**Hand-over note: tunnelling contractor, tracked inspection robot**

The contractor wants a radio-controlled tracked robot to patrol its tunnel sites for gas and bad workmanship before crews go in. It must look like a panda, their safety mascot. They will take 20 a year for their own sites.

**Access**
- Passes 700 mm openings and turns in short niches, so 900 mm long at most.
- Travels under belt conveyors that clear 900 mm.
- Hoses and rubble 70 mm high pass under the belly.
- Climbs 20° ramps at walking-patrol pace, 0.6 m/s or more.
- Two people can lift it: under 65 kg.

**Watching**
- Sees from at least 800 mm up, over the walkway kerbs.
- Looks round and round without unwinding, from the floor 3 m ahead to the crown overhead, also in the dark.
- Warns of methane, carbon monoxide, hydrogen sulphide and low oxygen by sound and light. The headings are ventilated and not classed as explosive.

**Duty**
- Four hours between charges, at 150 W average.
- Dust, dripping water, -10 to 45 °C.
- Site staff change the battery and gas filter without opening the main electronics.

**Safety**
- A stop button at least 500 mm up that takes a 150 N blow. Camera and gas alarm stay on after a stop.
- Stands a 100 N sideways push on the head.
- Nothing above the tracks presses on a hand with more than 140 N (ISO/TS 15066).
- Halts by itself for anything close ahead or astern, and when the radio link drops.

**Money:** build cost near €15,000 each, with at most €5,000 for dedicated tooling in all.

We have our usual assembly hall, welding bay, machine shop and paint line, and suppliers for castings, mouldings, composites, printing, sheet work, rubber, springs and circuit boards.

# The design

## What the tunnel asks

I design for 55 kg, or 540 N. Three cases size the load-bearing pieces.

- **Ramp.** 540 × sin 20° = 185 N, plus about 50 N of rolling drag. On a 57.3 mm drive radius that is 235 × 0.0573 / 2 = 6.7 N m a side.
- **Kerb strike.** One front sprocket takes 3.5 times the weight: 1.9 kN.
- **Push on the head.** 100 N, at 927 mm when the camera is at its highest.

## Low under the conveyor, high at the kerb

The head's crown lies 124 mm above the lens. A fixed neck with its lens at 800 would stand 924 mm high and not pass the conveyor. So the neck rises.

|Choice|Taken|Rejected, and why|
|---|---|---|
|Camera height|200 mm lift|Fixed neck: 924 mm against 900|
|Driven wheel|High front one, axis at 148|Low rear one, axis at 80: a 70 mm gearbox would hang to 45, under the 70 mm clearance|
|Motors|Lengthwise, right-angle gearboxes|In line across: 2 × 160 = 320 mm of motor alone, in a hull 304 wide inside|
|Floor wheels|Each one sprung|Rigid: on rubble a few wheels carry all, and the picture shakes|
|Head wiring|Slip ring|Cable loop: must unwind|
|Shells|One formed cover, the rest printed|Injection moulds: far over €5,000 for 20 a year|

The gearmotors lie in front and the battery behind them, which keeps the hull to 575 mm.

## Tracks that shrug off rubble

A bought rubber track, 100 mm wide with 40 links, runs round a nine-tooth star between two spoked wheels. Each gearmotor gives 15 N m at 120 rpm and 30 N m at peak, and has a brake.

The sprocket overhangs the hull, so the 25 mm shaft runs in its own two 6205 bearings, 38.7 mm between centres, and the gearbox carries only torque. The load acts 75.5 mm outside the outer bearing, which sees 1.9 × (1 + 75.5/38.7) = 5.6 kN; its static rating is 7.8 kN. The hull sides are 6 mm thick for this moment, the belly 3.

Three road wheels a side trail on swing arms. Their springs carry 3 × 60 = 180 N of the side's 270 N. The front roller takes the rest, and its two stronger springs also hold the track's tension. Each sprung road wheel has about 11 mm of bump travel (48 × sin 12° + 40 × (1 − cos 12°)). Every track unit hangs on five studs, whose nuts are reached from outside once the side housing is off.

## A neck that rises on a screw

A Tr12 × 3 screw lifts the neck tube inside a fixed column. Its lead angle, atan(3 / (π × 10.5)) = 5.2°, is below a friction angle of about 8.5°, so it holds without a brake at rest. Freshly oiled and shaken on the move it might creep; that is to be tested, and if it does, the lift motor needs a brake. The moving parts weigh about 7 kg, or 70 N; the drive may push with 200 N. That takes 200 × 3 / (2π × 0.35) = 0.27 N m, and the 30 W motor gives 0.95 N m at 300 rpm. Downward current is limited to 0.43 A to spare a hand. Upward, the motor's 0.95 N m could reach about 700 N, which less the weight would put 700 − 70 = 630 N on a hand under a conveyor. That current is limited too, to the push of 200 N, which leaves 200 − 70 = 130 N on the hand. The screw's efficiency of 0.35 is a guess, so the limit is set with a force gauge on the crown and the screw freshly oiled, when it pushes hardest.

Raised, the two acetal guides stand 111 mm apart between their middles. The push loads the upper one with 100 × (927 − 478) / 111 = 404 N. Both guides are slit, so that they follow the aluminium through heat and cold.

## Turning and nodding

|Axis|Motor and gears|Available at the axis|Demand|
|---|---|---|---|
|Pan|0.44 N m, 90:18|2.2 N m, rated 1.5|2 kg × 9.81 × sin 20° × 0.036 m = 0.24 N m on a ramp, plus seal drag|
|Tilt|0.23 N m, 72:18|0.9 N m, rated 0.6|Small: the camera ball is balanced|

Two 6808 bearings carry the head, and the slip ring sits inside their hollow spindle. A sideways push acts 36 mm ahead of the pan axis: 3.6 N m. The head therefore yields, and the encoder brings it back.

## Pieces for twenty robots a year

The tooling limit leaves room for one large forming mould and a small cap for the window. Most other pieces are cut, turned, bent or printed from data.

|Pieces|Material|Process, and what it asks|
|---|---|---|
|Base cover|ABS|Vacuum-formed from 5 mm sheet; open underneath, openings routed|
|Screw cups, nose plugs|ABS|Turned, bonded in|
|Torso, cheeks, ears, eye patches, camera ball, side housings|PA12|Powder-printed, painted; mostly 3 mm walls|
|Window; chest face|PC; acrylic|Formed over a cap; milled|
|Hull, lid, track plates, arms, beams, brackets, yokes|5052-H32|Laser-cut, bent at 4 mm inside radius; hull welded|
|Spoked wheels, rollers, stars, housings, spindle, carriage, posts, spacers|6061-T6|Turned, then milled or drilled|
|Column, neck tube, riser, conduits, battery rails|6061-T6|Sawn from tube, then machined|
|Axles, pins, collars, slingers, end washers|Stainless 303|Turned|
|Drive shafts|Stainless 420|Turned; seal land hardened and ground|
|Road wheels, bushes, spring seats, guides, gear wheels|Acetal|Turned; gears hobbed|
|Slide rails|Acetal|Laser-cut|
|Pinions, lift key|Brass C360|Turned; pinions hobbed|
|Springs|Stainless 304|Coiled|
|Gaskets, pads|Foam|Cut from sheet|
|Two boards|FR4|Etched and populated|

Aluminium follows from the mass limit. Hull and lid weigh about 7.4 kg; steel of the same gauge would add 14 and bring the robot to 69 kg.

Bought: tracks, gearmotors, battery, camera, gas module, sensors, steppers, slip ring, bearings, seals and connectors.

## Power, stop and wiring

Four hours at 150 W need 600 Wh. The 25.6 V, 30 Ah pack holds 768 Wh. It slides in from behind and plugs itself in.

A stop button sits on each side of the torso, 536 mm up. On the back, at 600 mm, a 150 N blow would tip the robot about its front rollers with 90 N m, which leaves little margin; sideways it stands wider. Either button opens the drive contactor and drops the brakes; camera and gas alarm have their own supply. Depth sensors in chest and back halt the tracks for what they see within 0.6 m.

Leads leave the hull through glands and sealed sockets. The neck's lead climbs a riser and goes on as an 11-turn spiral, which stretches with the lift. Welded conduits carry the side sensors' leads through the track units.

## Building it and getting back in

Weld the hull, hang the track units, then fit drives, tracks and electronics. The lift is built on the lid, which closes the hull. The pan unit follows, then cover and torso over the neck, the head, and last the battery.

The gas filter and cells lie behind the magnetic chest face; the battery lies behind a hatch with eight screws. Hull electronics cost more work: head, body and lid come off first. I accept that for a sealed hull.

## Verdicts against the brief

|Target|Verdict|
|---|---|
|700 mm opening|Met: 620 mm over the side housings|
|900 mm long|Met: 794 mm with the idler fully back|
|900 mm high|Met: 859 mm lowered|
|70 mm under the belly|Met under the hull: 80 mm. Open just behind it: 70, less whatever the springs sink or the tread wears, so tension bars and idler collars must end higher. A tension bar stands there beside each track; centred on its jack bolt the bar would hang to 60, so both its screws sit above the bolt|
|20° ramp|Torque met, 6.7 of 15 N m; grip and balance to be tested|
|0.6 m/s|Met: 0.72 m/s|
|65 kg|Met by estimate: 55 kg; to be weighed|
|View from 800 mm|Met: 935 mm raised|
|Endless turn, floor to crown|Met on the camera's axis: tilt -20° to +90°, and the sight line meets the floor within 2.6 m; straight up, the head's slot cuts off what lies more than about 15° behind the axis|
|Night view|Open until the infrared lamps are moved, then to be tested|
|Four gases, sound and light|Met by the module, sounder and lamp fitted; calibration to be tested|
|Four hours|Met by calculation for a new, warm pack: 600 of 768 Wh. Not shown at -10 °C or with age, when it must still give 78%; the maker's discharge curves decide whether it needs a heater or more cells|
|Dust, drips, -10 to 45 °C|To be tested|
|Battery and filter access|Filter: met. Battery: missed in part; the lid stays on, but the hatch opens into the hull that also holds the electronics, so it must be opened in a clean, dry place; the pack needs a closed bay, sealed to the rear wall and round its socket, whose mass and room are still to be worked out|
|Stop button height, live alarm|Met: 536 mm, under the sloping shoulders|
|150 N on the button|Stays upright: 150 × 0.536 = 80 N m against 540 × 0.247 = 133; the torso's strength to be tested|
|100 N on the head|Stays upright: 93 N m against 540 × 0.247 = 133; shell strength to be tested|
|140 N on a hand|Turning head: met, 2.2 / 0.10 = 22 N. Lift: not shown; rising, 200 − 70 = 130 N rests on an estimated weight, and lowering, the push at 0.43 A is to be worked out from the motor's torque per ampere; both ways to be tested with the force gauge, and the current limits lowered if need be|
|Automatic halt|To be tested, for obstacles at both ends and for a dropped radio link|
|€15,000 and €5,000 tooling|Not costed; served by the single large mould, printed shells and cut sheet; prices of all pieces and of both forming tools are to be gathered and summed before release|

Still open: the window mirrors some infrared light and veils the night picture, so the lamps must move outside it. With the camera straight up, the slot's rear end shades one of its two lamps and cuts into a wide picture; the slot must reach further back. The brakes have no hand release, so a flat robot gets a fresh pack where it stands, if that is clean and dry, or is lifted by its tow eyes; the gearmotors need brakes that a hand can release from outside the closed hull. Guide play lets the raised neck lean about a quarter of a degree.

## A battery that still shares the hull

The model that follows lacks the closed battery bay. It holds up the release, because it alters the welded hull. The higher tension bars and collars, the moved lamps, the longer slot and the brake release aren't in the model yet either.

design.py (build123d, millimetres) builds the pieces and their assembly, and ends with product, the parts list, where each made piece names the folder of its shop programs. Its other words: bodies: what moves as one, the first standing still; joins: how the copies of a body hold; joints: a tree, each at 0 in the pose drawn; stops: copies that meet at the end of a range; couples: gears, screws, belts and cables; rolls: how it runs on the floor; springs: their two ends; cables: drawn only; order: each copy with the way it comes from, and how far; show: about six seconds of the product at work; along: threaded on before the wire is fixed; yearly: how many are made in a year; spec: the ratings, loads, sizes and flows of such a product; drives: what moves each axis; tools: tool points with their payload. Part 1 of 5:

FILE: design.py
"""Tracked tunnel inspection robot with a panda head. It faces -y; its left side is +x."""

import math
from collections import defaultdict, namedtuple
from contextlib import contextmanager
from functools import cache, partial

from build123d import *


def sin(degrees):
    return math.sin(math.radians(degrees))


def cos(degrees):
    return math.cos(math.radians(degrees))


def tan(degrees):
    return math.tan(math.radians(degrees))


def ring(radius, count, start=0, centre=(0, 0)):
    """Points evenly spaced on a circle."""
    return [(centre[0] + radius * cos(start + 360 * k / count), centre[1] + radius * sin(start + 360 * k / count)) for k in range(count)]


def both(*points):
    """Points and their mirror images across x = 0."""
    return [(side * x, *rest) for x, *rest in points for side in (SIDES if x else (1,))]


def corners(across, along, centre=(0, 0)):
    """The four corners of a rectangle."""
    return [(centre[0] + i * across / 2, centre[1] + j * along / 2) for i in SIDES for j in SIDES]


SIDES = (1, -1)
X, Y, Z = Vector(1, 0, 0), Vector(0, 1, 0), Vector(0, 0, 1)
UP = (Align.CENTER, Align.CENTER, Align.MIN)
DOWN = (Align.CENTER, Align.CENTER, Align.MAX)

# ---------------------------------------------------------------- Shop sizes
SHEET, BEND_R = 3, 4
PITCH = {3: 0.5, 4: 0.7, 5: 0.8, 6: 1, 8: 1.25}
CLEAR = {3: 3.4, 4: 4.5, 5: 5.5, 6: 6.6, 8: 9}
CAP_HEAD = {3: 5.5, 4: 7, 5: 8.5, 6: 10, 8: 13}  # ISO 4762
BUTTON_HEAD = {3: (5.7, 1.65), 4: (7.6, 2.2), 5: (9.5, 2.75), 6: (10.5, 3.3)}  # ISO 7380
SOCKET = {3: 2.5, 4: 3, 5: 4, 6: 5, 8: 6}
SUNK_HEAD = 6.72  # ISO 10642 M3
SHOULDER_L, SHOULDER_SCREWS = 10, {6: (5, 9.5, 10, 4.5), 8: (6, 11, 13, 5.5)}  # ISO 7379: thread, its length, head, its height
WASHER_D, WASHER_T = 12, 1.6  # ISO 7089 M6
LID_WASHER, LID_WASHER_T, LID_HOLE = (10, 5.3), 1, 5.8  # ISO 7089 M5, on a hole of the coarse series
SEAL_WASHER, SEAL_WASHER_T = {5: (10, 5.7), 8: (13.4, 8.7)}, 1  # bonded seals: outside, bore
CLINCH = {4: (5.4, 7.9, 2), 5: (6.4, 8.7, 2), 6: (8.7, 11, 4)}  # clinch nuts: hole, outside, height
CLINCH_HOLE = {d: size[0] for d, size in CLINCH.items()}
STANDOFF_HOLE, INSERT_HOLE = 4.2, 5  # M3 standoff, M4 insert
FOAM_T, FOAM_FITTED, FOAM_STOP = 3, 2, 10  # gaskets and pads; a spacer ring round each screw stops the squeeze
GLAND = (16, 19, 21.2, 25)  # thread, across flats, dome, height
GLAND_HOLE, BIG_GLAND_HOLE = 12.5, 16.5  # M12 and M16 glands
PANEL_HOLE, PANEL_DEPTH = 22.5, 34  # 22 mm panel devices
B6001, B6205, B6808, B608, B688 = (12, 28, 8), (25, 52, 15), (40, 52, 7), (8, 22, 7), (8, 16, 5)  # bore, outside, width
TIGHT, TIGHT_SMALL, TIGHT_IN_PLASTIC = 0.02, 0.01, 0.08  # by which a seat is smaller than its bearing
JOURNAL = 0.01  # by which a shaft is larger than its bearing's bore

# ---------------------------------------------------------------- Base cover
COVER_T, COVER_X = 3.4, 248  # 5 mm sheet as formed
DECK_Z, DECK_SLOPE = 326, 3
HUMP_X, FENDER_X = 150, 192
LIP_Z, LIP_Y, TAIL_Y = 162, -367, 403
HUMP = [(y, DECK_Z + y * tan(DECK_SLOPE), r) for y, r in ((-338, 125), (212, 60))]  # corners of the side view: y, z, radius
FENDER = [(-348, 257, 95), (145, 295, 40)]
NOSE_TILT = 45
NOSE_TRIM = [(250, -10), (242.5, -90, 110), (219, -126, 14), (183, -126, 12), (146, -152)]  # seen square to the nose
COVER_BORE = 204
COVER_SCREWS = both((0, -174), (87, -143), (141, -90), (138, 86), (112, 165))
CUP_D, CUP_BORE, CUP_DEPTH, CUP_FLOOR = 22, 19.6, 8, 3
SCREW_CUPS = both((102, -243))
CUP_SEAT_Z = 302
NOSE_PLUGS = (-231, -305)
TAIL_SLOPE = math.degrees(math.atan2(HUMP[1][1] - LIP_Z, TAIL_Y - HUMP[1][0]))
TAIL_OPENINGS, TAIL_CORNER = [(-188, (240, 70)), (0, (270, 208))], 12  # over the switches and behind the battery: middle from the lip, size
TAIL_TRIM, TAIL_TRIM_R = 8, 22  # the lip is routed square, with round corners
TAIL_SCREWS, STAY_W, STAY_STUDS = both((139, -112)), 20, (254, 276)  # two stays hold the tail to the hull
MAIN_SWITCH = ((15, 0), (15, 6, 1), (9, 6), (8, 22, 1), (0, 22))
STOP_BUTTON = ((15, 0), (15, 10, 1), (10, 10), (10, 18), (20, 18, 1), (20, 30, 4), (0, 30))
CHARGE_SOCKET = ((14, 0), (14, 12, 1), (0, 12))
FUSE_CAP = ((14, 0), (14, 4, 1), (11, 4), (11, 20, 1), (0, 20))
AERIAL, AERIAL_HOLE, AERIAL_TOP, AERIAL_FOOT = (120, 186), 12, 450, 16
SLOPE = Plane((0, 0, 0), X, (0, -sin(DECK_SLOPE), cos(DECK_SLOPE)))
DECK = Plane((0, 0, DECK_Z), X, SLOPE.z_dir)
NOSE = Plane((0, 0, 0), X, (0, -sin(NOSE_TILT), cos(NOSE_TILT)))
TAIL = Plane((0, TAIL_Y, LIP_Z), X, (0, sin(TAIL_SLOPE), cos(TAIL_SLOPE)))

# ---------------------------------------------------------------- Torso, from the deck up
TORSO = [(156, 0), (143, 4), (132, 11), (125.5, 21), (124.5, 33), (131.5, 65), (136.5, 96), (140.5, 132), (141.5, 172), (139.5, 208), (133, 249), (126, 278), (118, 304)]  # half width, height
TORSO_DEPTH, TORSO_FULL, TORSO_WALL, TORSO_FOOT = 0.935, 2.3, 3, 152
TORSO_TOP, SHOULDER_R, SHOULDER_EDGE, NECK_HOLE = 296, 480, 5, 153
TORSO_SCREWS = ring(112, 6)
CHEST_Z, CHEST_Y, CHEST_BOSS = 173, -149, [(41, 0), (45, 9), (51, 18), (60, 28)]  # radius, depth behind the face
CHEST_HOLES, CHEST_HOLE = ring(63.5, 36) + ring(68.5, 36, 5), 3
FACE_D, FACE_T, ALARM_D, ALARM_BORE, ALARM_T = 74, 5, 38, 25, 3
ALARM_LEAD, ALARM_LEAD_D = (0, -(ALARM_D + ALARM_BORE) / 4), 4.5
FACE_WAY, FACE_MAGNET, FACE_MAGNETS = 58, (4, 2), ring(33, 3, 90)  # the face is the hatch to the gas module
DEPTH_LENS, DEPTH_SENSOR = ALARM_BORE - 0.2, (20, 16)  # a depth sensor looks out through the lamp's ring
BACK_Y, BACK_PAD = 135, 32  # a second one looks astern
GAS_LUGS, GAS_LUG_Z, GAS_BRACKET_Y, GAS_BRACKET_W, GAS_BRACKET_H = both((30, -105)), 82, -87, 96, 175
GAS_MODULE, GAS_Z, SOUNDER, SOUNDER_Z = (94, 104, 22), 70, (64, 44, 16), 150  # on the bracket
GAS_FACE_Y, GAS_PORT = GAS_BRACKET_Y - SHEET - GAS_MODULE[2], 8
FILTER_CAP, FILTER_AT = (50, 6), (0, CHEST_Z - GAS_LUG_Z - GAS_Z, GAS_MODULE[2])  # its thread; it lies behind the face
DUCT, DUCT_WALL, DUCT_Z = (54, 22), 3, 111  # from the grille's lowest holes to the module's pump
STOP_X, STOP_Z, STOP_PAD, STOP_ROOM, STOP_WALL = 144, 210, 40, 34, 4  # the stop buttons' pads, one on each side

# ---------------------------------------------------------------- Head, from its centre
PAN_POSE = -7
HEAD_Y, HEAD_Z, HEAD_WALL = -36, 737, 3
HEAD = [(5, -111), (41, -110), (74, -105), (99, -95), (118, -80), (132.5, -54), (138.5, -10), (131, 34), (101, 81), (66, 106), (30, 119), (3, 121.8)]  # radius, height
SLOT_W, SLOT_CHIN, SLOT_CROWN, SLOT_CLIPS = 58, -90, 14, (-53, 100)
CLIP, CLIP_EYE, CHIN_NOTCH = (11, 17), (3, 10), (12, 6, 1)  # the notch: width, height, depth
CLIP_END = -25  # under the window the upper clips end square here, over 1.5 thick
LEDGE_W, LEDGE_CLIP, LEDGE_BREAKS = 3.5, 35, ((-67, -39), (15, 55), (85, 160))  # a ledge lines the slot behind the window, and breaks off between these heights
WINDOW_W, WINDOW_SUNK, WINDOW_T, WINDOW_TILT, WINDOW_CUT = 66, 3, 2, 60, 40
SKIRT_Z, SKIRT_BORE = -109, 149
SKIRT_NOTCH = 9  # at the back; turning the head brings it to each screw of the pan unit
SKIRT_ROOF, SEAL_HUB, SEAL_Z, SEAL_GROOVE = -93, (74, 6.4), -90.7, (68, 2.9)  # closes the head round the spindle
EYE_TURN = 33
EYE = [(-39, 21), (-33, 35), (-20, 43), (-4, 44), (16, 40), (33, 27), (44, 11), (47, -6), (41, -23), (27, -33), (10, -34), (-2, -28), (-11, -16), (-21, -4), (-33, 7)]
EYE_PROUD, EYE_SUNK = 0.5, 1.5
LAMP_AT, LAMP_RISE, LAMP_D, LAMP_L, LAMP_BEZEL = (135.5, 17), 11, 42, 20, 2.5  # radius and height on the head
EAR_AT, EAR_RISE, EAR_TURN, EAR_R, EAR_SKIRT, EAR_WALL = (106.5, 75), 39, 85, 40, 48, 2.5
EAR_SEAT, EAR_PAD = 1.5, 6  # below the head's skin
CHEEK_SCREWS, CHEEK_PEG = [(72, 25), (72, -50)], (-20, -70)
SEAM_SCREWS, SEAM_FLOOR = [(42, 105), (-56, -98)], 4  # crown and chin, from cheek to cheek
SEAM_FROM, SEAM_LAP, SEAM_PLAY, SEAM_LIP = (50, -70), 4, 0.4, 2  # the lip behind the rear seam

# ---------------------------------------------------------------- Running gear; places are y, z
TRACK_X, TRACK_W, TRACK_BODY, TREAD_H = 215, 100, 10, 10
LINKS, TEETH, CORD = 40, 9, 3.3  # links of 40; the cords lie so far from the inner face
HORN_H, HORN_SPAN, HORN_L = 16, 36, 15  # guide horns
BAR_H, BAR_W, BAR_L, BAR_FLANK = 10, 18, 22, 30  # drive bars
TREAD = [[(0, 0), (20, 0), (26, 8), (50, 8), (50, 20), (22, 20), (16, 12), (0, 12)], [(4, 19), (13, 19), (24, 34), (15, 34)]]  # half a link's blocks: across, along
SPROCKET, SPROCKET_R = (-243, 148), 54
ROLLER_R, ROLLER_W, FRONT_ROLLER, TOP_ROLLER = 46, 74, (-180, 66), (127, 208)
IDLER, IDLER_SLACK, IDLER_TAKE_UP = (362, 80), 20, 5  # a road wheel, clear above the sprung ones; it keeps the tread over 25 from the fender's lip
ROAD_R, WHEEL_W, GROOVE_W, WAIST_D = 40, 64, 38, 42
ROLLER_WINDOW = (22, 41, 6, 5)  # inner and outer radius, spoke, corner
SPROCKET_WINDOW = (25, 48, 7, 6)
PLATE_T, PLATE_GAP = 4, 90
PIVOT_Z = 100
ROLLER_PIVOT, PIVOTS = (-128, PIVOT_Z), [(-66 + 120 * k, PIVOT_Z) for k in range(3)]
TOP_PIN = (-39, 168)
PLATE_PINS = [ROLLER_PIVOT, *PIVOTS, TOP_PIN, TOP_ROLLER]
PIN_D, PIN_THREAD, COLLAR_D, SPACER_D = 12, 15, 15, 16
# Every wheel on the floor is sprung, and stands at the sag of the robot's weight: the front roller leads on two springs, a road wheel trails on one.
Coil = namedtuple("Coil", "name outside wire coils free")
ROAD_SPRING = Coil("Spring", 24, 2.5, 4, 42)  # 8.5 N/mm, 60 N as it stands
ROLLER_SPRING = Coil("Roller spring", 26, 3.2, 3.5, 40.5)  # 22 N/mm, 120 N; the track is tensioned to 150 N, and the rated pull round the roller lifts its arm to 2 degrees
Arm = namedtuple("Arm", "way width wheel_w axle spring seats swing side")  # axle, seats and side view are measured from the pivot
ARM_TOP, ARM_TAIL, ARM_DROOP = 20, 26, 6
ARM_HEEL = [(-ARM_TAIL, ARM_TOP + 1), (-ARM_TAIL, 11, 3), (-14, 4, 6), (-14, -8, 14)]
SWING_ARM = Arm(1, 76, WHEEL_W, (48, -40), ROAD_SPRING, [(0, 48)], 12, [*ARM_HEEL, (44, -56, 12), (64, -46, 12), (64, ARM_TOP + 1)])
ROLLER_ARM = Arm(-1, 86, ROLLER_W, (FRONT_ROLLER[0] - ROLLER_PIVOT[0], FRONT_ROLLER[1] - PIVOT_Z), ROLLER_SPRING, both((15, -44)), 13,
                 [*((-y, *rest) for y, *rest in ARM_HEEL), (-50, -49, 10), (-66, -38, 10), (-57, 0, 20), (-57, ARM_TOP + 1)])
ARMS = [(ROLLER_ARM, ROLLER_PIVOT), *((SWING_ARM, pivot) for pivot in PIVOTS)]
BUSH_D, BUSH_FLANGE, BUSH_PLAY = 16, 22, 0.6  # the play at each side takes two coats and a bend's scatter
BEAM_Z, BEAM_Y, BEAM_H, BEAM_SCREWS = 158, (-185, 238), 23, [(-125 + 117 * k, 143) for k in range(4)]
SPRING_L = BEAM_Z - SHEET - PIVOT_Z - ARM_TOP
SEAT_D, SEAT_H, SEAT_PEG = 18, 4, 8
BUFFER_D, BUFFER_TIP, BUFFER_H, BUFFER_STUD = 18, 8, 20, 10  # a cone, so that the spring can lean
DROOP_Y, DROOP_D = -20, 12  # the droop stop stands over the arm's tail
DROOP_L = round(SPRING_L + ARM_TOP * (1 - cos(ARM_DROOP)) - ARM_TAIL * sin(ARM_DROOP), 1)
BAR_Y, BAR, BAR_RISE, BAR_SCREW_RISES = 316, (12, 40, 20), 10, (12, 24)  # a tension bar stands outside each plate; its middle and screws lie above the jack bolt, so that it ends 70 over the floor
BAR_SCREWS = [(BAR_Y, IDLER[1] + rise) for rise in BAR_SCREW_RISES]
JACK_X, JACK_L, JACK_HEAD, IDLER_COLLAR = 12, 35, 4, (20, 18)  # JACK_X from the plate leaves room for a spanner; slackened, the inner bolt ends behind the hull
DRUM, DRUM_D, DRUM_L, DRUM_LID, DRUM_WALL, DRUM_SEAM = (249, 128), 94, 46, 14, 3, 0.7
DRUM_SCREWS, DRUM_SCREW_SUNK, DRUM_DRAIN = ring(33, 4), 4.5, 6
PROBE_D, PROBE_T, PROBE_DEPTH, PROBE_BOSS = 28, 3, 18, 36  # a nut holds the probe's flange in the housing's face
PROBE_FACE = ((PROBE_D / 2, 0), (PROBE_D / 2, PROBE_T, 0.5), (0, PROBE_T))
CONDUIT, CONDUIT_WAY = (259, 136), 24  # a tube of the hull carries the probe's socket through both plates
SLIDE_RAILS = {"Front slide rail": (60, 200), "Rear slide rail": (110, 130)}  # under the track's two top runs: start from the wheel ahead, length
SLIDE_T, SLIDE_GAP, SLIDE_H, SLIDE_RAMP, SLIDE_STUD = 8, 2.5, 22, (16, 6), (30, 17)  # the studs: from the rail's end, below the track
# A track unit hangs on these studs. A socket reaches their nuts past the outer plate's edge, and the last through a hole under the side housing.
HULL_STUDS, SOCKET_WAY, HULL_SPACER_D = [(-97, 92), (22, 91), (50, 200), (190, 192), (272, 103)], 18, 20
PLATE_OVAL = ((50, 126), (30, 14), 55)  # middle, size, lean
PLATE_FRONT = [(-146, 84, 10), (-165, 100, 8), (-200, 150), (-222, 200, 1), (9, 231, 4)]
PLATE_REAR = [(250, 180, 20), (386, 101, 10), (386, 62, 10), (278, 56, 10), (262, 82, 15)]
PLATE = [*PLATE_FRONT, (14, 196, 15), (45, 176, 20), (108, 184, 8), (116, 222, 11), (139, 222, 11), (148, 180, 8), *PLATE_REAR,
         (84, 90, 20), (62, 64, 10), (42, 68, 8), (32, 101, 8), (0, 100, 15), (-30, 90, 20), (-80, 86, 9), (-87, 103, 8), (-108, 103, 8), (-116, 84, 9)]
INNER_PLATE = [*PLATE_FRONT, (139, 222, 20), (200, 204, 20), *PLATE_REAR, (-110, 78, 20)]

# ---------------------------------------------------------------- Track drive
STAR_T, HUB_D, DISC_T, SPROCKET_W = 16, 44, 10, 98
STAR_ROOT, STAR_POCKET, STAR_FLANK, STAR_ROOT_R, STAR_TIP_R = 42, 24, 20, 5.5, 3  # the drive bars roll in and out clear, and bear with their flanks on the teeth's rounded tips
STAR_PINS, STAR_PIN_D, STAR_PIN_L, STAR_PIN_HOLE = ring(16.5, 3, 60), 6, 32, 6.2
SHAFT_D, SHAFT_END_D, SHAFT_COLLAR, SHAFT_FROM = 25, 20, 30, 58
SHAFT_FILLET, SEAL_LEAD = 0.8, (2, 0.5)  # the seal's lead-in: length, drop
KEY, KEY_SUNK, KEY_PROUD = 6, 3.5, 2.8  # DIN 6885
HUB_KEYWAY = KEY + 0.05  # D10, so that a hub slides on
KEYS = {"gearbox": (75, 28), "sprocket": (TRACK_X, 80)}  # middle and length
HOUSING_D, HOUSING_L, HOUSING_NOSE, NOSE_D, HOUSING_WEB, HOUSING_BOLTS = 74, 62, 10, 44, 5, ring(31, 4, 45)
SEAL_D, SEAL_W, ORING_MEAN, ORING_GROOVE = 37, 7, 50, (2.5, 1.6)
GEARBOX, GEARBOX_W, GEARBOX_PILOT, SLEEVE_D, MOTOR, MOTOR_L = 70, 64, 3, 30, 60, 160
PILOT_BORE, PILOT_PLAY = 46, 0.3  # the pilot is a ring that faces only the bearing's outer ring, and stops short of it
END_WASHER, SLINGER_T = (28, 3), 3

# ---------------------------------------------------------------- Hull and what it holds
HULL_X, HULL_FRONT, HULL_REAR, HULL_BOTTOM, HULL_TOP = 155, -285, 290, 80, 245
GLACIS = [(HULL_FRONT, 118), (-170, HULL_BOTTOM)]
RIM_W, RIM_T, LID_T, LID_Z = 22, 6, 4, HULL_TOP + FOAM_FITTED
LID_TOP, FLOOR_Z, WALL_X = LID_Z + LID_T, HULL_BOTTOM + SHEET, HULL_X - SHEET
SIDE_T = 6  # the sides carry the overhung sprockets and the track units
SIDE_X = WALL_X + SIDE_T
HULL_LINE = [(HULL_FRONT, HULL_TOP - RIM_T), *GLACIS, (HULL_REAR, HULL_BOTTOM), (HULL_REAR, HULL_TOP - RIM_T)]
LID_REAR = 240  # behind it the rim is a fixed deck for the switch, the fuses and the charging socket
LID_STUDS = both(*((143, y) for y in (-273, -135, 0, 140, 228)), (48, -273), (48, 228))
DECK_DEVICES = {name: (48 * k, 263) for k, name in enumerate(("Charge socket", "Charge fuse", "Main fuse", "Main switch", "Control fuse"), -2)}
TOW_EYES, TOW_EYE_R, TOW_HOLE = [(HULL_FRONT, 145), (HULL_REAR, 200)], 18, 18
CHEST_SOCKET, STOP_SOCKET, BREATHER, ENDS_GLAND, COIL = (115, -20), (115, 25), (-115, -20), (-82, 82), (0, -50)
ENDS_GAP = 2  # from the twin gland's axis to each lead
CHEST_PLUG, RISER_PLUG = (15, 32, 28), (18, 22)  # diameter, height, reach of the angled end
BATTERY, BATTERY_Z, BATTERY_PLAY = (210, 96, 240), 156, 2  # a drawer from behind: width, height, length
BATTERY_KEY, BATTERY_GRIP = 20, (90, 24, 30)  # one cut corner lets it in one way only
BAY = Plane((0, HULL_REAR, BATTERY_Z), X, -Y)  # on the rear wall's outside; z points in
POLES, POLE_D, POLE_SLEEVE, POLE_SUNK = [(0, 12), (0, -12)], 6, (10, 16), 4  # plus and minus; the pack's live sleeves lie deep, and the hull has the pins
TERMINAL, TERMINAL_Z, SOCKET_NOSE = (44, 10, 12), 4, (20, 36)
HATCH, HATCH_T, HATCH_SCREWS = (254, 138), 4, both((0, -60), (0, 60), (117, -60), (117, 0), (117, 60))  # from the battery's middle
HATCH_PAD, HATCH_PADS = (40, 60), both((72, -6))
RAIL_H, RAIL_WALL, RAIL_X, RAIL_Y, RAIL_STUDS, RAIL_WAY = BATTERY_Z - BATTERY[1] / 2 - FLOOR_Z, 2, 70, (55, 280), (80, 250), 14
STRAP_X, STRAP_Y, STRAP_STUDS = 132, (60, 215), both((124, 85), (124, 190))
STRAP_Z = BATTERY_Z + BATTERY[1] / 2 + BATTERY_PLAY + SHEET
BRACKET_Y, BRACKET_FOOT, BRACKET_TOP, BRACKET_STUDS = HULL_REAR - BATTERY[2], 26, 180, both((97, 34))
BATTERY_SOCKET, SOCKET_PLACE = (76, 34, 22), Plane((-62, BRACKET_Y - SHEET, 138), Z, -Y)
FLOOR_STUDS = {"rails": both(*((RAIL_X, y) for y in RAIL_STUDS)), "strap": STRAP_STUDS, "bracket": BRACKET_STUDS}
MOUNT_D, MOUNT_H, TRAY, TRAY_Y = 20, 15, (256, 214), -153
TRAY_POSTS, TRAY_MOUNTS = both((116, -58)), both((WALL_X - HOUSING_L - GEARBOX_W / 2, SPROCKET[0]))
POST_TOP = SPROCKET[1] + GEARBOX / 2
TRAY_Z = POST_TOP + MOUNT_H + SHEET
TRAY_WAYS, TRAY_WAY_D = both((72, -190)), 28
TRAY_UNITS = {"Motor driver": ((0, -214), (100, 84, 30)), "Computer": ((-66, -122), (116, 84, 32))}  # middle, size over the flanges
STRAP_UNITS = {"Router": ((22, 108), (104, 56, 24)), "Contactor": ((32, 188), (74, 40, 36)), "Precharge resistor": ((32, 152), (54, 16, 16))}
FLANGE_W = 11
BOARD_T, STANDOFF_L, LONG_STANDOFF_L = 1.6, 12, 16
CONTROLLER, CONTROLLER_AT, CONTROLLER_HOLES = (120, 96), (62, -121), corners(112, 88)
CONTROLLER_PLUGS = {"lift": (-42, 40), "neck": (-12, 37), "contactor": (16, 40), "stop": (36, 40), "supply": (52, 22), "left probe": (52, 0), "chest": (52, -22),
                    "left brake": (38, -40), "driver": (-10, -40), "right brake": (-36, -40), "computer": (-52, -22), "right probe": (-52, 1), "ends": (-52, 21)}
PLUG_H = 7
BRIDGE_Y, BRIDGE_FOOT, BRIDGE_BORE = (-196, 186), 30, 240
BRIDGE_STUDS = both((60, -214), (60, 204))
BRIDGE_PLAN = [(88, -240), (88, -182, 4), (149, -100, 8), (149, -10, 2), (135, -10, 4), (135, 10, 4), (149, 10, 2), (149, 92, 8), (124, 140, 20), (124, 177, 10), (88, 177, 2), (88, 230)]

# ---------------------------------------------------------------- Lift but for the neck
STROKE, LEAD = 200, 3
NECK_D, NECK_Z, NECK_TOP, TUBE_WALL = 146, 284, 638, 3
COLUMN_D, COLUMN_TOP, COLUMN_FLANGE_D, COLUMN_FLANGE_T, COLUMN_STUDS = 166, 600, 208, 6, ring(96, 6, 45)
DRAIN_D, DRAIN_Z, DRAIN_TURNS = 10, LID_TOP + 6, (75, 195, 315)  # one lies low on any slope; the flange is three arcs between them
NECK_BORE, COLUMN_BORE = NECK_D - 2 * TUBE_WALL, COLUMN_D - 2 * TUBE_WALL
NECK_SEAT, NECK_SEAT_L = 141.5, 15  # bored in both ends of the tube
NECK_SPIGOT = NECK_SEAT - 0.2
CARRIAGE_Z, CARRIAGE_H, CARRIAGE_CUP, COIL_HOLE = 270, 28, 112, 30
CARRIAGE_D, CARRIAGE_FLOOR, CARRIAGE_RECESS = 156, 290, (54, 7)
# Both acetal guides are slit, so that they follow the aluminium from -10 to 45 degrees. Their play takes the drawn column's scatter and the turned neck's coat.
BAND_D, BAND_BORE, BAND_Z, BAND_GAP = COLUMN_BORE - 0.6, 144, (272.5, NECK_Z - 0.2), 12
GUIDE_BORE, GUIDE_SPIGOT, GUIDE_SLIT = NECK_D + 0.5, COLUMN_BORE - 0.1, 10
KEY_Z, KEY_D, KEY_L, KEY_SEAT = 278, 10, 20, 66
SENSE_TURN, MAGNET, MAGNET_HOLE, MAGNET_SKIN = 120, (4, 4), 3.9, 1.5
SCALLOP_D, SCALLOP_FLOOR = 20, BAND_D / 2 - 1  # lets the band pass the end switches' screws
NECK_SCREW_Z, RADIAL_TURNS = 291, (45, 135, 225, 315)
GUIDE_L, GUIDE_LIP, GUIDE_SCREW_Z, WIPER_Z, WIPER_GROOVE = 26, 4, 583, 597, (151.2, 3.4)
NUT_D, NUT_L, NUT_FLANGE, NUT_Z = 20, 30, (50, 9.5), CARRIAGE_Z + CARRIAGE_RECESS[1]
NUT_SCREWS, NUT_HOLE = ring(19, 3, 90), 7.5  # three shoulder screws keep the nut on the carriage both ways, and let it float 0.75 sideways
GUARD_D, GUARD_BORE, GUARD_Z = 25, 22, (NUT_Z + 1, 571)  # a tube covers the screw, and is the spiral lead's mandrel
SCREW_SEAL, SEAL_SLEEVE_L = (12, 22, 5), 10  # bore, outside, width
SCREW_TOP, LIFT_MOTOR = 510, (42, 105)
RISER_D, RISER_BORE, RISER_TOP = 20, 14, 480
THRUST_D, THRUST_L, THRUST_PILOT, THRUST_LAND, THRUST_BORE = 60, 50, (32, 8), 4, 28
THRUST_SCREWS, LIFT_MOTOR_SCREWS = ring(23, 4, 45), ring(25, 4)
COUPLING_Z, COUPLING, COUPLING_SCREWS = 203, (20, 25), (208, 223)
HALL, HALL_PITCH = (22, 10, 5), 14

# ---------------------------------------------------------------- Pan and tilt
MODULE, PINION_TEETH, PAN_TEETH, TILT_TEETH, BACKLASH = 0.8, 18, 90, 72, 0.08
GEAR_W, PINION_W, PINION_HUB, STEPPER_SHAFT, STEPPER_PILOT = 8, 10, (12, 7), (5, 22), 22
PAN_CENTRES, TILT_CENTRES = (MODULE * (PINION_TEETH + teeth) / 2 for teeth in (PAN_TEETH, TILT_TEETH))
NEMA17, NEMA14 = (42, 62, 31), (35, 42, 26)  # side, length, hole pitch
STEPPER_THREAD = 4.5
PAN_TOP, PAN_SPIGOT, PAN_HUB_D, PAN_L, PAN_BORE = NECK_TOP + 3, 10, 64, 28, 48
PAN_SCREW_Z, PAN_SCREW_TURNS = 633, range(0, 360, 60)
SPINDLE_Z, SPINDLE_BORE, SPINDLE_SHOULDER, SPINDLE_FLANGE, SPINDLE_PILOT = 610, 25, 44, 7, 30
PAN_GEAR_Z, PAN_GEAR_SCREWS, PAN_SENSE = 603, ring(16.25, 4, 45), (0, -29)
PAN_POSTS, PAN_POST_L, MOTOR_PLATE_D = ring(56, 3, 30), 35, 132
PAN_DOWELS, PAN_DOWEL, PAN_DOWEL_HOLE = ring(56, 3, 90)[1:], (5, 45), 9  # set the gears' centres
MOTOR_PLATE_Z = NECK_TOP - PAN_SPIGOT - PAN_POST_L - SHEET
SLIP_D, SLIP_L, SLIP_FLANGE, SLIP_SCREWS, ROTOR_D, ROTOR_FLATS, ROTOR_TOP = 22, 46, 42, ring(17, 3, 30), 10, 8, 657
NECK_PLUG_AT, NECK_PLUG, PLATE_WAY = (-44, -16), (52, 18, 14), (32, -34)
YOKE_Z, YOKE_X, YOKE_SCREWS = 650, 63, ring(26, 4, 45)
YOKE_SIDE = [(-68, 640), (-68, 756, 12), (-20, 772, 20), (52, 772, 10), (52, 678, 10), (30, 666, 4), (30, 640)]
YOKE_WAYS, YOKE_WAY_D = [(35, 712), (35, 737)], 16
TILT_Y, TILT_Z, TILT_RANGE = -38, 735, (-20, 90)
TILT_MOTOR = (TILT_Y + TILT_CENTRES, TILT_Z)
BALL_R, BALL_X, BALL_FRONT, BALL_WALL, BALL_WAY = 68, 40, 62, 3, 27
FAN, FAN_Y, FAN_DUCT, BALL_VENTS, BALL_VENT = (40, 10), 47, 38, ring(43, 9)[3:7], 12  # the fan draws the head's air past lamps and camera
LENS_D, IR_D, IR_L, IR_Z, CAMERA = 35, 15, 12, 33, (50, 82, 60)
TRUNNION_D, TRUNNION_FLANGE, TRUNNION_BOSS, TRUNNION_SCREWS, BEARING_FLANGE = 36, 3, 16, ring(13, 4, 45), (18, 1)
TRUNNION_L = YOKE_X - SHEET - BEARING_FLANGE[1] - BALL_X
TILT_SENSE = 23
TILT_MAGNET = ring(TILT_SENSE, 1, 270 + TILT_RANGE[0])[0]  # meets the home switch at the lower end of the range
HEAD_BOARD, HEAD_BOARD_AT, HEAD_BOARD_HOLES = (80, 60), (-24, 711), corners(72, 52)
HEAD_PLUGS = {"slip ring": (-33, -10), "motor": (-33, 10), "home": (-20, 24), "camera": (0, 24), "left lamp": (33, 9), "right lamp": (33, -9)}


# ================================================================ Sketches and features that many pieces share
def outline(*points):
    """A closed outline through (x, y) or (x, y, corner radius)."""
    v, edges = [Vector(p[:2]) for p in points], []
    ends = []
    for before, p, after, point in zip(v[-1:] + v, v, v[1:] + v[:1], points):
        a, b = (before - p).normalized(), (after - p).normalized()
        radius, half = point[2] if len(point) > 2 else 0, a.get_angle(b) / 2
        ends.append((p + a * (radius / tan(half)), p + b * (radius / tan(half))))
        if radius:
            edges.append(Edge.make_three_point_arc(ends[-1][0], p + (a + b).normalized() * (radius / sin(half) - radius), ends[-1][1]))
    edges += [Edge.make_line(a[1], b[0]) for a, b in zip(ends, ends[1:] + ends[:1])]
    face = Face(Wire(edges))
    return face if face.normal_at().Z > 0 else -face


def half_section(*points):
    """Half the section of a turned piece, through (radius, z) or (radius, z, chamfer)."""
    v, out = [Vector(p[:2]) for p in points], []
    for before, p, after, point in zip(v[-1:] + v, v, v[1:] + v[:1], points):
        out += [p + (q - p).normalized() * point[2] for q in (before, after)] if len(point) > 2 else [p]
    return Plane.XZ * Face(Wire.make_polygon(out))


def bent(*points):
    """The section of a bent sheet: one face runs through the points, the metal lies to their left."""
    v = [Vector(p) for p in points]
    ways = [(b - a).normalized() for a, b in zip(v, v[1:])]
    left = [Vector(-way.Y, way.X) for way in ways]
    back = [p + (a + b) * (SHEET / (1 + a.dot(b))) for p, a, b in zip(v, [left[0], *left], [*left, left[-1]])]
    outer = [a.cross(b).Z > 0 for a, b in zip(ways, ways[1:])]
    one = [(p.X, p.Y, r) for p, r in zip(v, [0, *(BEND_R + SHEET * o for o in outer), 0])]
    other = [(p.X, p.Y, r) for p, r in zip(back, [0, *(BEND_R + SHEET * (not o) for o in outer), 0])]
    return outline(*one, *other[::-1])


def on(origin, way=Z, across=None):
    """A place whose z points along way."""
    way = Vector(way)
    return Plane(Vector(origin), across or (Y if abs(way.X) > 0.99 else X - way * way.X), way).location


def radial(turn, radius, z):
    """A place on an upright tube that faces outward, with its x upright."""
    return on((radius * cos(turn), radius * sin(turn), z), (cos(turn), sin(turn), 0), Z)


def hole(d, depth):
    """A hole from each current location, against its z."""
    Cylinder(d / 2, depth, align=DOWN, mode=Mode.SUBTRACT)


def tapped(d, depth):
    """A blind thread, with its core drilled three pitches deeper."""
    hole(d, depth)
    hole(round(d - PITCH[d], 1), depth + 3 * PITCH[d])


def drilled(d, points, plane=Plane.XY, depth=None):
    """Through holes at points of a plane; depth limits them to each side of it."""
    with Locations(*(plane.location * Pos(*p) for p in points)):
        Hole(d / 2, depth)


def spoke_windows(inner, outer, spoke, corner):
    """The five windows of a spoked wheel."""
    with BuildSketch() as s:
        Circle(outer)
        Circle(inner, mode=Mode.SUBTRACT)
        with PolarLocations(outer / 2, 5):
            Rectangle(outer + 4, spoke, mode=Mode.SUBTRACT)
        fillet(s.vertices(), corner)
    return s.sketch


def involute(teeth):
    """A spur gear of 20 degrees with a tooth on +x."""
    pitch, edges = MODULE * teeth / 2, []
    base, root, tip = pitch * cos(20), pitch - 1.25 * MODULE, pitch + MODULE

    def roll(r):
        angle = math.acos(min(base / r, 1))
        return math.degrees(math.tan(angle) - angle)

    def point(r, k, side):
        turn = 360 * k / teeth + side * (90 / teeth - math.degrees(BACKLASH / 2 / pitch) + roll(pitch) - roll(r))
        return Vector(r * cos(turn), r * sin(turn))

    for k in range(teeth):
        edges += [Edge.make_three_point_arc(*(point(r, k, side) for r in (root, pitch, tip))) for side in SIDES]
        edges += [Edge.make_three_point_arc(point(tip, k, -1), point(tip, k, 0), point(tip, k, 1)), Edge.make_line(point(root, k, 1), point(root, k + 1, -1))]
    return Face(Wire(edges))


def flange_holes(at, size):
    """The two screw holes of a flanged unit."""
    return [(at[0] + side * (size[0] - FLANGE_W) / 2, at[1]) for side in SIDES]


def hull_plan(rear, inset=0):
    return outline(*((x, y, 6) for x, y in ((-HULL_X + inset, HULL_FRONT + inset), (HULL_X - inset, HULL_FRONT + inset), (HULL_X - inset, rear - inset), (-HULL_X + inset, rear - inset))))


# ================================================================ Base cover
def cover_line(x, blend, below):
    """Points and normals along the cover's side view; blend is 0 on the hump and 1 on the fender."""
    bends = [[a + (b - a) * blend for a, b in zip(p, q)] for p, q in zip(HUMP, FENDER)]
    v = [Vector(x, LIP_Y, LIP_Z), *(Vector(x, y, z) for y, z, r in bends), Vector(x, TAIL_Y, LIP_Z)]
    ways = [(b - a).normalized() for a, b in zip(v, v[1:])]
    normals = [Vector(0, -way.Z, way.Y) for way in ways]
    line = [(v[0] - ways[0] * (below / ways[0].Z), normals[0])]
    for k, (y, z, r) in enumerate(bends):
        a, b = normals[k : k + 2]
        centre = v[k + 1] - ways[k] * (r * tan(a.get_angle(b) / 2)) - a * r
        line += [(centre + n * r, n) for n in (a, (a + b).normalized(), b)]
    top, end = line[-1][0], v[-1] - ways[-1] * (below / ways[-1].Z)
    return line + [(top + (end - top) * (k / 4), normals[-1]) for k in range(1, 5)]


def cover_section(step, depth, below):
    """The section of what lies depth under the cover's skin; step runs from 0 at the hump's edge to 1 at the fender's."""
    x, blend, rate = HUMP_X + (FENDER_X - HUMP_X) * step, sin(90 * step) ** 2, math.pi / 2 * sin(180 * step) / (FENDER_X - HUMP_X)
    p = [q - (n - X * ((near - q).dot(n) * 1000 * rate)).normalized() * depth for (q, n), (near, _) in zip(cover_line(x, blend, below), cover_line(x, blend + 0.001, below))]
    arcs = [Edge.make_three_point_arc(*p[k : k + 3]) for k in (1, 4)]
    return Wire([Edge.make_line(*p[:2]), arcs[0], Edge.make_line(*p[3:5]), arcs[1], Edge.make_spline(p[6:]), Edge.make_line(p[-1], p[0])])


def cover_body(depth, half_width, below):
    flank = Solid.make_loft([cover_section(k / 20, depth, below) for k in range(21)])
    fender = Solid.extrude(Face(cover_section(1, depth, below)), X * (half_width - FENDER_X))
    hump = Solid.extrude(Face(cover_section(0, depth, below)), X * -2 * HUMP_X)
    return hump.fuse(flank, fender, flank.mirror(Plane.YZ), fender.mirror(Plane.YZ))


def nose_place(y):
    """The place on the middle of the hump's rolled nose at y, facing out."""
    (start, normal), radius = cover_line(0, 0, 0)[3], HUMP[0][2]
    centre = start - normal * radius
    lean = max(math.degrees(math.asin((centre.Y - y) / radius)), DECK_SLOPE)
    height = centre.Z + radius * cos(lean) if y < start.Y else DECK_Z + y * tan(DECK_SLOPE)
    return on((0, y, height), (0, -sin(lean), cos(lean)))


def nose_scrap(side):
    """The corner that is trimmed off the nose, over a track."""
    first, last = NOSE_TRIM[0], NOSE_TRIM[-1]
    return outline(*((side * x, *rest) for x, *rest in (*NOSE_TRIM, (first[0] + 30, last[1]), (first[0] + 30, first[1]))))


def tail_scrap():
    """What is trimmed off the tail's lip, seen square to the tail."""
    half = [(COVER_X + 1, -TAIL_TRIM, TAIL_TRIM_R), (COVER_X + 1, -40), (COVER_X + 22, -40), (COVER_X + 22, 14)]
    return outline(*half, *((-x, *rest) for x, *rest in half[::-1]))


@cache
def make_base_cover():
    with BuildPart() as p:
        add(cover_body(0, COVER_X, 10))
        add(cover_body(COVER_T, COVER_X + 5, 20), mode=Mode.SUBTRACT)
        split(bisect_by=Plane.XY.offset(LIP_Z))
        for side in SIDES:
            extrude(NOSE.offset(300) * nose_scrap(side), 200, mode=Mode.SUBTRACT)
        drilled(COVER_BORE, [(0, 0)], Plane.XY.offset(DECK_Z), 20)
        drilled(CLEAR[6], COVER_SCREWS, DECK, 10)
        drilled(CLEAR[4], TORSO_SCREWS, DECK, 10)
        drilled(CUP_D, SCREW_CUPS, Plane.XY.offset(CUP_SEAT_Z), 30)
        drilled(AERIAL_HOLE, [AERIAL], Plane.XY.offset(DECK_Z), 30)
        with Locations(*map(nose_place, NOSE_PLUGS)):
            Hole(CUP_D / 2, 10)
        with BuildSketch(TAIL):
            for middle, size in TAIL_OPENINGS:
                with Locations((0, middle)):
                    RectangleRounded(*size, TAIL_CORNER)
            add(tail_scrap())
        extrude(amount=15, both=True, mode=Mode.SUBTRACT)
        drilled(CLEAR[6], TAIL_SCREWS, TAIL, 10)
    return p.part


def cup(screw):
    """A well that is bonded into the cover, flush with its skin."""
    with BuildPart() as p:
        outside, top = CUP_D / 2 - 0.1, CUP_FLOOR + CUP_DEPTH
        revolve(half_section((screw / 2, 0), (outside, 0, 0.5), (outside, top), (CUP_BORE / 2, top), (CUP_BORE / 2, CUP_FLOOR, 1), (screw / 2, CUP_FLOOR)), Axis.Z)
    return p.part


@cache
def make_screw_cup():
    return cup(CLEAR[6])


@cache
def make_nose_plug():
    return cup(0)


@cache
def make_cover_bridge():  # carries the cover's deck
    front, rear = BRIDGE_Y
    under = DECK.offset(-COVER_T)
    top = [(y, under.origin.Z + (y - under.origin.Y) * tan(DECK_SLOPE)) for y in (rear, front)]
    foot = LID_TOP + SHEET
    with BuildPart() as p:
        extrude(Plane.YZ * bent((rear + BRIDGE_FOOT, foot), (rear, foot), *top, (front, foot), (front - BRIDGE_FOOT, foot)), HULL_X, both=True)
        extrude(outline(*BRIDGE_PLAN, *((-x, *rest) for x, *rest in BRIDGE_PLAN[::-1])), 400, mode=Mode.INTERSECT)
        drilled(BRIDGE_BORE, [(0, 0)], under, 10)
        drilled(CLINCH_HOLE[6], COVER_SCREWS, under, 10)
        drilled(CLEAR[5], BRIDGE_STUDS, Plane.XY.offset(LID_TOP), 10)
    return p.part


@cache
def make_tail_stay():  # about its own middle across
    under, foot = TAIL.offset(-COVER_T), HULL_TOP + SHEET
    end = under.from_local_coords((0, TAIL_SCREWS[0][1] + 12))
    knee = end.Y - (foot - end.Z) / tan(TAIL_SLOPE)
    with BuildPart() as p:
        extrude(Plane.YZ * bent((end.Y, end.Z), (knee, foot), (STAY_STUDS[0] - STAY_W / 2, foot)), STAY_W / 2, both=True)
        drilled(CLINCH_HOLE[6], [(0, TAIL_SCREWS[0][1])], under, 5)
        drilled(CLEAR[5], [(0, y) for y in STAY_STUDS], Plane.XY.offset(HULL_TOP), 5)
    return p.part


# ================================================================ Torso
def torso_body(wall=0):
    """The barrel, lofted through full ovals; toward its foot they turn into circles on the sloping deck."""
    guide, rings = Edge.make_spline([Vector(p) for p in (TORSO[3:] if wall else TORSO)]), []
    for k in range(37):
        half, height, _ = guide.position_at(k / 36)
        foot, lean = max(1 - height / 45, 0) ** 2, tan(DECK_SLOPE) * max(1 - height / 120, 0)
        a, b, n = half - wall, half * (TORSO_DEPTH + (1 - TORSO_DEPTH) * foot) - wall, TORSO_FULL + (2 - TORSO_FULL) * foot
        spots = [(x * a / size, y * b / size) for x, y in ring(1, 24, 90) for size in [(abs(x) ** n + abs(y) ** n) ** (1 / n)]]
        rings.append(Wire([Edge.make_spline([Vector(x, y, height + y * lean) for x, y in spots], periodic=True, parameters=list(range(25)))]))
    return Solid.make_loft(rings)


def shoulders(wall=0):
    """What lies under the torso's top, which falls away to each side."""
    return Solid.make_cylinder(SHOULDER_R - wall, 400, Plane((0, -200, TORSO_TOP - SHOULDER_R), -Z, Y))


def duct_section():
    with BuildSketch() as s:
        RectangleRounded(*DUCT, DUCT_WALL + 1)
        RectangleRounded(*(size - 2 * DUCT_WALL for size in DUCT), 1, mode=Mode.SUBTRACT)
    return s.face()


@cache
def make_torso():
    chest, back = Plane((0, CHEST_Y, CHEST_Z), X, -Y), on((0, BACK_Y, CHEST_Z), Y)
    stops = [on((side * STOP_X, 0, STOP_Z), X * side) for side in SIDES]
    with BuildPart() as p:
        add(torso_body() & shoulders())
        fillet(p.faces().sort_by(Axis.Z)[-1].edges(), SHOULDER_EDGE)
        with Locations(SLOPE):
            Cylinder(TORSO_FOOT, 2 * DECK_Z, rotation=(0, 0, 90), mode=Mode.INTERSECT)
        with BuildSketch(Plane.XY.offset(CHEST_Z)):
            with BuildLine():
                boss = Spline(*((r, CHEST_Y + depth) for r, depth in CHEST_BOSS))
                Polyline(boss @ 1, (CHEST_BOSS[-1][0], CHEST_Y + 40), (0, CHEST_Y + 40), (0, CHEST_Y), boss @ 0)
            make_face()
        revolve(axis=Axis(chest.origin, Y))
        with Locations(*stops):
            Cylinder(STOP_PAD / 2, 20, align=DOWN)
        with Locations(back):
            Cylinder(BACK_PAD / 2, 10, align=DOWN)
        add(torso_body(TORSO_WALL) & shoulders(TORSO_WALL), mode=Mode.SUBTRACT)
        with Locations(*(stop * Pos(0, 0, -STOP_WALL) for stop in stops)):
            hole(STOP_ROOM, 20)
            Hole(PANEL_HOLE / 2, 2 * STOP_WALL)
        with Locations(back):
            hole(DEPTH_LENS + 0.4, ALARM_T)
            hole(DEPTH_SENSOR[0] + 0.4, 10)
        duct = Solid.extrude(Plane((0, GAS_FACE_Y - FOAM_FITTED, DUCT_Z), X, -Y) * duct_section(), Y * -40)
        add(duct & torso_body(TORSO_WALL / 2))
        drilled(COVER_BORE, [(0, 0)], SLOPE, 30)
        drilled(NECK_HOLE, [(0, 0)], Plane.XY.offset(TORSO_TOP), 20)
        with Locations(chest):
            hole(FACE_D + 0.4, FACE_T)
            hole(FACE_WAY, 30)
            with Locations(*FACE_MAGNETS):
                hole(FACE_MAGNET[0] + 0.2, FACE_T + FACE_MAGNET[1])
        drilled(CHEST_HOLE, CHEST_HOLES, chest, 50)
        with Locations(*((x, y - 5, GAS_LUG_Z) for x, y in GAS_LUGS)):  # lugs for the gas bracket
            Box(14, 24, 12, align=UP)
        with Locations(*(on((x, y, GAS_LUG_Z), -Z) for x, y in GAS_LUGS), *(SLOPE.location * on((x, y, 0), -Z) for x, y in TORSO_SCREWS)):
            hole(INSERT_HOLE, 10)
        drilled(11, GAS_LUGS, Plane.XY, 30)  # ways for the driver
    return p.part


@cache
def make_chest_face():
    with BuildPart() as p:
        Cylinder(FACE_D / 2, FACE_T, align=DOWN)
        hole(ALARM_D + 0.2, ALARM_T)
        Hole(DEPTH_SENSOR[0] / 2 + 0.1)
        with Locations(*(on((x, y, -FACE_T), -Z) for x, y in FACE_MAGNETS)):
            hole(FACE_MAGNET[0] + 0.1, FACE_MAGNET[1])
        drilled(ALARM_LEAD_D, [ALARM_LEAD])  # for the lamp's lead
    return p.part


@cache
def make_duct_gasket():
    with BuildPart() as p:
        extrude(duct_section(), FOAM_T, dir=Z)
    return p.part

@cache
def make_gas_bracket():
    upright = Plane((0, -SHEET, 0), X, -Y)
    with BuildPart() as p:
        extrude(Plane.YZ * bent((-26, -SHEET), (0, -SHEET), (0, GAS_BRACKET_H)), GAS_BRACKET_W / 2, both=True)
        drilled(CLEAR[4], [(x, y - GAS_BRACKET_Y) for x, y in GAS_LUGS], depth=5)
        drilled(4, flange_holes((0, GAS_Z), GAS_MODULE) + flange_holes((0, SOUNDER_Z), SOUNDER), upright, 5)
    return p.part


# ================================================================ Head
def head_profile(depth):
    """Half the section of what lies depth under the head's skin."""
    guide = Edge.make_spline([Vector(p) for p in HEAD], [X, -X])
    spots = [guide.position_at(k / 30) + Z.cross(guide.tangent_at(k / 30)) * depth for k in range(31)]
    return Face(Wire([Edge.make_spline(spots, [X, -X]), *Wire.make_polygon([spots[-1], Y * spots[-1].Y, Y * spots[0].Y, spots[0]], close=False).edges()]))


def head_body(depth=0, start=-90, sweep=180):
    """The head's body, or as much of it as the sweep takes; by default its left half."""
    return Solid.revolve(Rot(0, 0, start) * Plane.XZ.location * head_profile(depth), sweep, Axis.Z)


def head_layer(outer, inner):
    return head_body(outer) - head_body(inner)


def head_core(depth):
    """The head's section at the window's edge, drawn straight across, so that the window slides in sideways."""
    edge = section(head_body(depth), Plane.YZ.offset(WINDOW_W / 2), mode=Mode.PRIVATE).face()
    return Solid.extrude(Pos(10, 0, 0) * edge, X * -WINDOW_W)


def head_place(at, turn, rise):
    """A place on the head's skin that faces out: turn is measured from the front, rise from level."""
    return Rot(0, 0, turn) * on((0, -at[0], at[1]), (0, -cos(rise), sin(rise)))


EAR, LAMP = head_place(EAR_AT, EAR_TURN, EAR_RISE), head_place(LAMP_AT, EYE_TURN, LAMP_RISE)
WINDOW = Plane((0, 0, 0), X, (0, -sin(WINDOW_TILT), cos(WINDOW_TILT)))


def eye_prism(grow=1):
    shape = Face(Wire([Edge.make_spline([Vector(p) * grow for p in EYE], periodic=True)]))
    place = Plane(head_place((100, 0), EYE_TURN, 0))
    return Solid.extrude(place * shape, place.z_dir * 60)


def window_room(width, level):
    return Solid.make_box(width, 400, 200, Plane(WINDOW.from_local_coords((-width / 2, -200, level)), X, WINDOW.z_dir))


def post(d, y, z, start=YOKE_X, end=160):
    return Solid.make_cylinder(d / 2, end - start, Plane((start, y, z), Y, X))


def half_disc(d, z, height):
    """The left half of a disc about the neck."""
    return Solid.make_cylinder(d / 2, height, Plane((0, -HEAD_Y, z), -Y, Z), 180)


def camera_slot():
    """The room from chin to crown; it leaves two open clips for the window on each side."""
    with BuildPart() as p:
        with BuildSketch(Plane.XZ.offset(-SLOT_CROWN)):
            with Locations((0, SLOT_CHIN + 120)):
                RectangleRounded(SLOT_W, 240, 24)
            with Locations(*both(*((SLOT_W / 2, z) for z in SLOT_CLIPS))):
                RectangleRounded(*CLIP, 1.5, mode=Mode.SUBTRACT)
            with Locations(*both(*(((SLOT_W - CLIP_EYE[0]) / 2 - 0.5, z) for z in SLOT_CLIPS))):
                RectangleRounded(*CLIP_EYE, 1)
        extrude(amount=180)
        with Locations((0, CLIP_END, SLOT_CLIPS[1])):
            Box(SLOT_W, SLOT_CROWN - CLIP_END, CLIP[1] + 2, align=(Align.CENTER, Align.MIN, Align.CENTER))
    return p.part


def slot_ledge():
    """The left half of the ledge behind the window, with its open clip."""
    under = WINDOW_SUNK + WINDOW_T
    with BuildPart() as p:
        with BuildSketch(Plane.XZ.offset(-SLOT_CROWN - 1)):
            with Locations((0, SLOT_CHIN + 120)):
                RectangleRounded(SLOT_W + 2, 242, 25)
                RectangleRounded(SLOT_W - 2 * LEDGE_W, 240 - 2 * LEDGE_W, 24 - LEDGE_W, mode=Mode.SUBTRACT)
            for low, high in LEDGE_BREAKS:
                with Locations((0, (low + high) / 2)):
                    Rectangle(WINDOW_W, high - low, mode=Mode.SUBTRACT)
            with Locations(((SLOT_W - CLIP[0]) / 2, LEDGE_CLIP)):
                Rectangle(CLIP[0] / 2 + 1, CLIP[1], align=(Align.MIN, Align.CENTER))
            with Locations(((SLOT_W - CLIP_EYE[0]) / 2 - 0.5, LEDGE_CLIP)):
                RectangleRounded(*CLIP_EYE, 1, mode=Mode.SUBTRACT)
            with Locations((CHIN_NOTCH[0] / 2, 0)):
                Rectangle(WINDOW_W, 400, align=(Align.MAX, Align.CENTER), mode=Mode.SUBTRACT)
        extrude(amount=180)
        add(head_core(under + 0.4) - head_core(under + HEAD_WALL - 0.3), mode=Mode.INTERSECT)
    return p.part


@cache
def cheek_shell():
    """What both cheeks share, as the left one has it."""
    with BuildPart() as p:
        add(head_body())
        add(half_disc(SKIRT_BORE + 2 * HEAD_WALL, SKIRT_Z, 30))
        add((head_body(WINDOW_SUNK - 0.2) & window_room(WINDOW_W + 0.4, WINDOW_CUT - 0.2)) - head_core(WINDOW_SUNK + WINDOW_T + 0.2), mode=Mode.SUBTRACT)
        # the frame round the window, the posts to the yoke, the lamp's socket and the ear's pad
        frame = window_room(WINDOW_W + 10, WINDOW_CUT - 6) - head_core(WINDOW_SUNK + WINDOW_T + HEAD_WALL)
        add(head_body(HEAD_WALL) - frame, mode=Mode.SUBTRACT)
        inside = head_body(HEAD_WALL / 2)
        add([post(14, *at) & inside for at in CHEEK_SCREWS] + [post(10, *CHEEK_PEG) & inside, post(5, *CHEEK_PEG, YOKE_X - SHEET, YOKE_X + 1)])
        add([post(12, *at, 0) & inside for at in SEAM_SCREWS])
        add(Solid.make_cylinder(LAMP_D / 2 + 3, 14, Plane(LAMP).offset(-16)) & inside)
        with Locations(EAR * Pos(0, 0, -EAR_PAD)):
            Cylinder(11, EAR_PAD - 2, align=UP)
        add(camera_slot(), mode=Mode.SUBTRACT)
        add(slot_ledge())
        add(Solid.make_box(CHIN_NOTCH[0], 80, CHIN_NOTCH[1] + 2, Plane((-CHIN_NOTCH[0] / 2, -140, SLOT_CHIN - CHIN_NOTCH[1]))) - head_body(CHIN_NOTCH[2]), mode=Mode.SUBTRACT)
        add(eye_prism(1.008) - head_body(EYE_SUNK + 0.1), mode=Mode.SUBTRACT)
        with Locations(LAMP):
            Hole(LAMP_D / 2 + 0.1, 25)
        with Locations(EAR * Pos(0, 0, 2)):
            hole(14.4, EAR_SEAT + 2)
            hole(CLEAR[4], 12)
        # the skirt is a cup over the neck, whose hub closes on the spindle's O-ring
        add(half_disc(SKIRT_BORE + 2 * HEAD_WALL, SKIRT_Z, SKIRT_ROOF + HEAD_WALL - SKIRT_Z))
        with Locations((0, -HEAD_Y, SKIRT_ROOF)):
            hole(SKIRT_BORE, 32)
        with BuildSketch(Plane((0, SKIRT_BORE / 2 - HEAD_Y, SKIRT_Z), Z, Y)):
            SlotCenterToCenter(2 * (PAN_SCREW_Z - HEAD_Z - SKIRT_Z), SKIRT_NOTCH)
        extrude(amount=2 * HEAD_WALL, both=True, mode=Mode.SUBTRACT)
        add(half_disc(SEAL_HUB[0], SEAL_Z - SEAL_HUB[1] / 2, SEAL_HUB[1]))
        with Locations((0, -HEAD_Y, SEAL_Z)):
            Hole(PAN_HUB_D / 2 + 0.3, SEAL_HUB[1])
            Cylinder(SEAL_GROOVE[0] / 2, SEAL_GROOVE[1], mode=Mode.SUBTRACT)
        add([post(9, *at, YOKE_X + 4) for at in CHEEK_SCREWS] + [post(CLEAR[4], *at, YOKE_X - 1) for at in CHEEK_SCREWS], mode=Mode.SUBTRACT)
    return p.part


def seam_strip(outer, start, end):
    """A strip inside the rear seam, from x = start to end."""
    band = (head_profile(outer) - head_profile(HEAD_WALL + SEAM_PLAY + SEAM_LIP)) & Pos(*SEAM_FROM) * Face(Wire.make_polygon([(0, 0), (200, 0), (200, 200), (0, 200)]))
    return Solid.extrude(Plane.YZ.offset(start) * band.face(), X * (end - start))


@cache
def make_left_cheek():
    with BuildPart() as p:
        add(cheek_shell())
        add([seam_strip(HEAD_WALL / 2, 0, SEAM_LAP), seam_strip(HEAD_WALL + SEAM_PLAY, -SEAM_LAP, 0)])  # laps under the right cheek
        add([post(8.5, *at, SEAM_FLOOR) for at in SEAM_SCREWS] + [post(CLEAR[4], *at, -1) for at in SEAM_SCREWS], mode=Mode.SUBTRACT)
    return p.part


@cache
def make_right_cheek():
    with BuildPart() as p:
        add(cheek_shell())
        mirror(about=Plane.YZ, mode=Mode.REPLACE)
        with Locations(*(on((0, y, z), X) for y, z in SEAM_SCREWS)):
            hole(INSERT_HOLE, 10)
    return p.part


@cache
def make_left_eye_patch():
    with BuildPart() as p:
        add(head_layer(-EYE_PROUD, EYE_SUNK) & eye_prism())
        with Locations(LAMP):
            Hole(LAMP_D / 2 + 0.1, 25)
    return p.part


@cache
def make_right_eye_patch():
    with BuildPart() as p:
        add(make_left_eye_patch())
        mirror(about=Plane.YZ, mode=Mode.REPLACE)
    return p.part


@cache
def make_window():
    with BuildPart() as p:
        with Locations(WINDOW.location.inverse()):
            add(head_body(WINDOW_SUNK, 0, 360))
            add(head_body(WINDOW_SUNK + WINDOW_T, 0, 360), mode=Mode.SUBTRACT)
        with Locations((0, 0, WINDOW_CUT)):
            Box(WINDOW_W, 400, 200, align=UP, mode=Mode.INTERSECT)
    return p.part


@cache
def make_ear():
    with BuildPart() as p:
        with BuildSketch(Plane.XZ):
            with BuildLine():
                dome = CenterArc((0, 0), EAR_R, 90, -88)
                skirt = Spline(dome @ 1, (EAR_R + 2.5, -3), (EAR_SKIRT, -5.5), tangents=(dome % 1, (1, -0.4)))
                room = CenterArc((0, 0), EAR_R - EAR_WALL, 90, -90)
                Polyline(skirt @ 1, (EAR_SKIRT, -16), (EAR_R - EAR_WALL, -16), room @ 1)
                Line(dome @ 0, room @ 0)
            make_face()
        revolve(axis=Axis.Z)
        add(EAR.inverse() * head_body(-0.2), mode=Mode.SUBTRACT)
        with Locations((0, 0, -EAR_SEAT)):  # boss for the inside screw
            Cylinder(7, EAR_R, align=UP)
        with Locations(on((0, 0, -EAR_SEAT), -Z)):
            hole(INSERT_HOLE, 10)
    return p.part
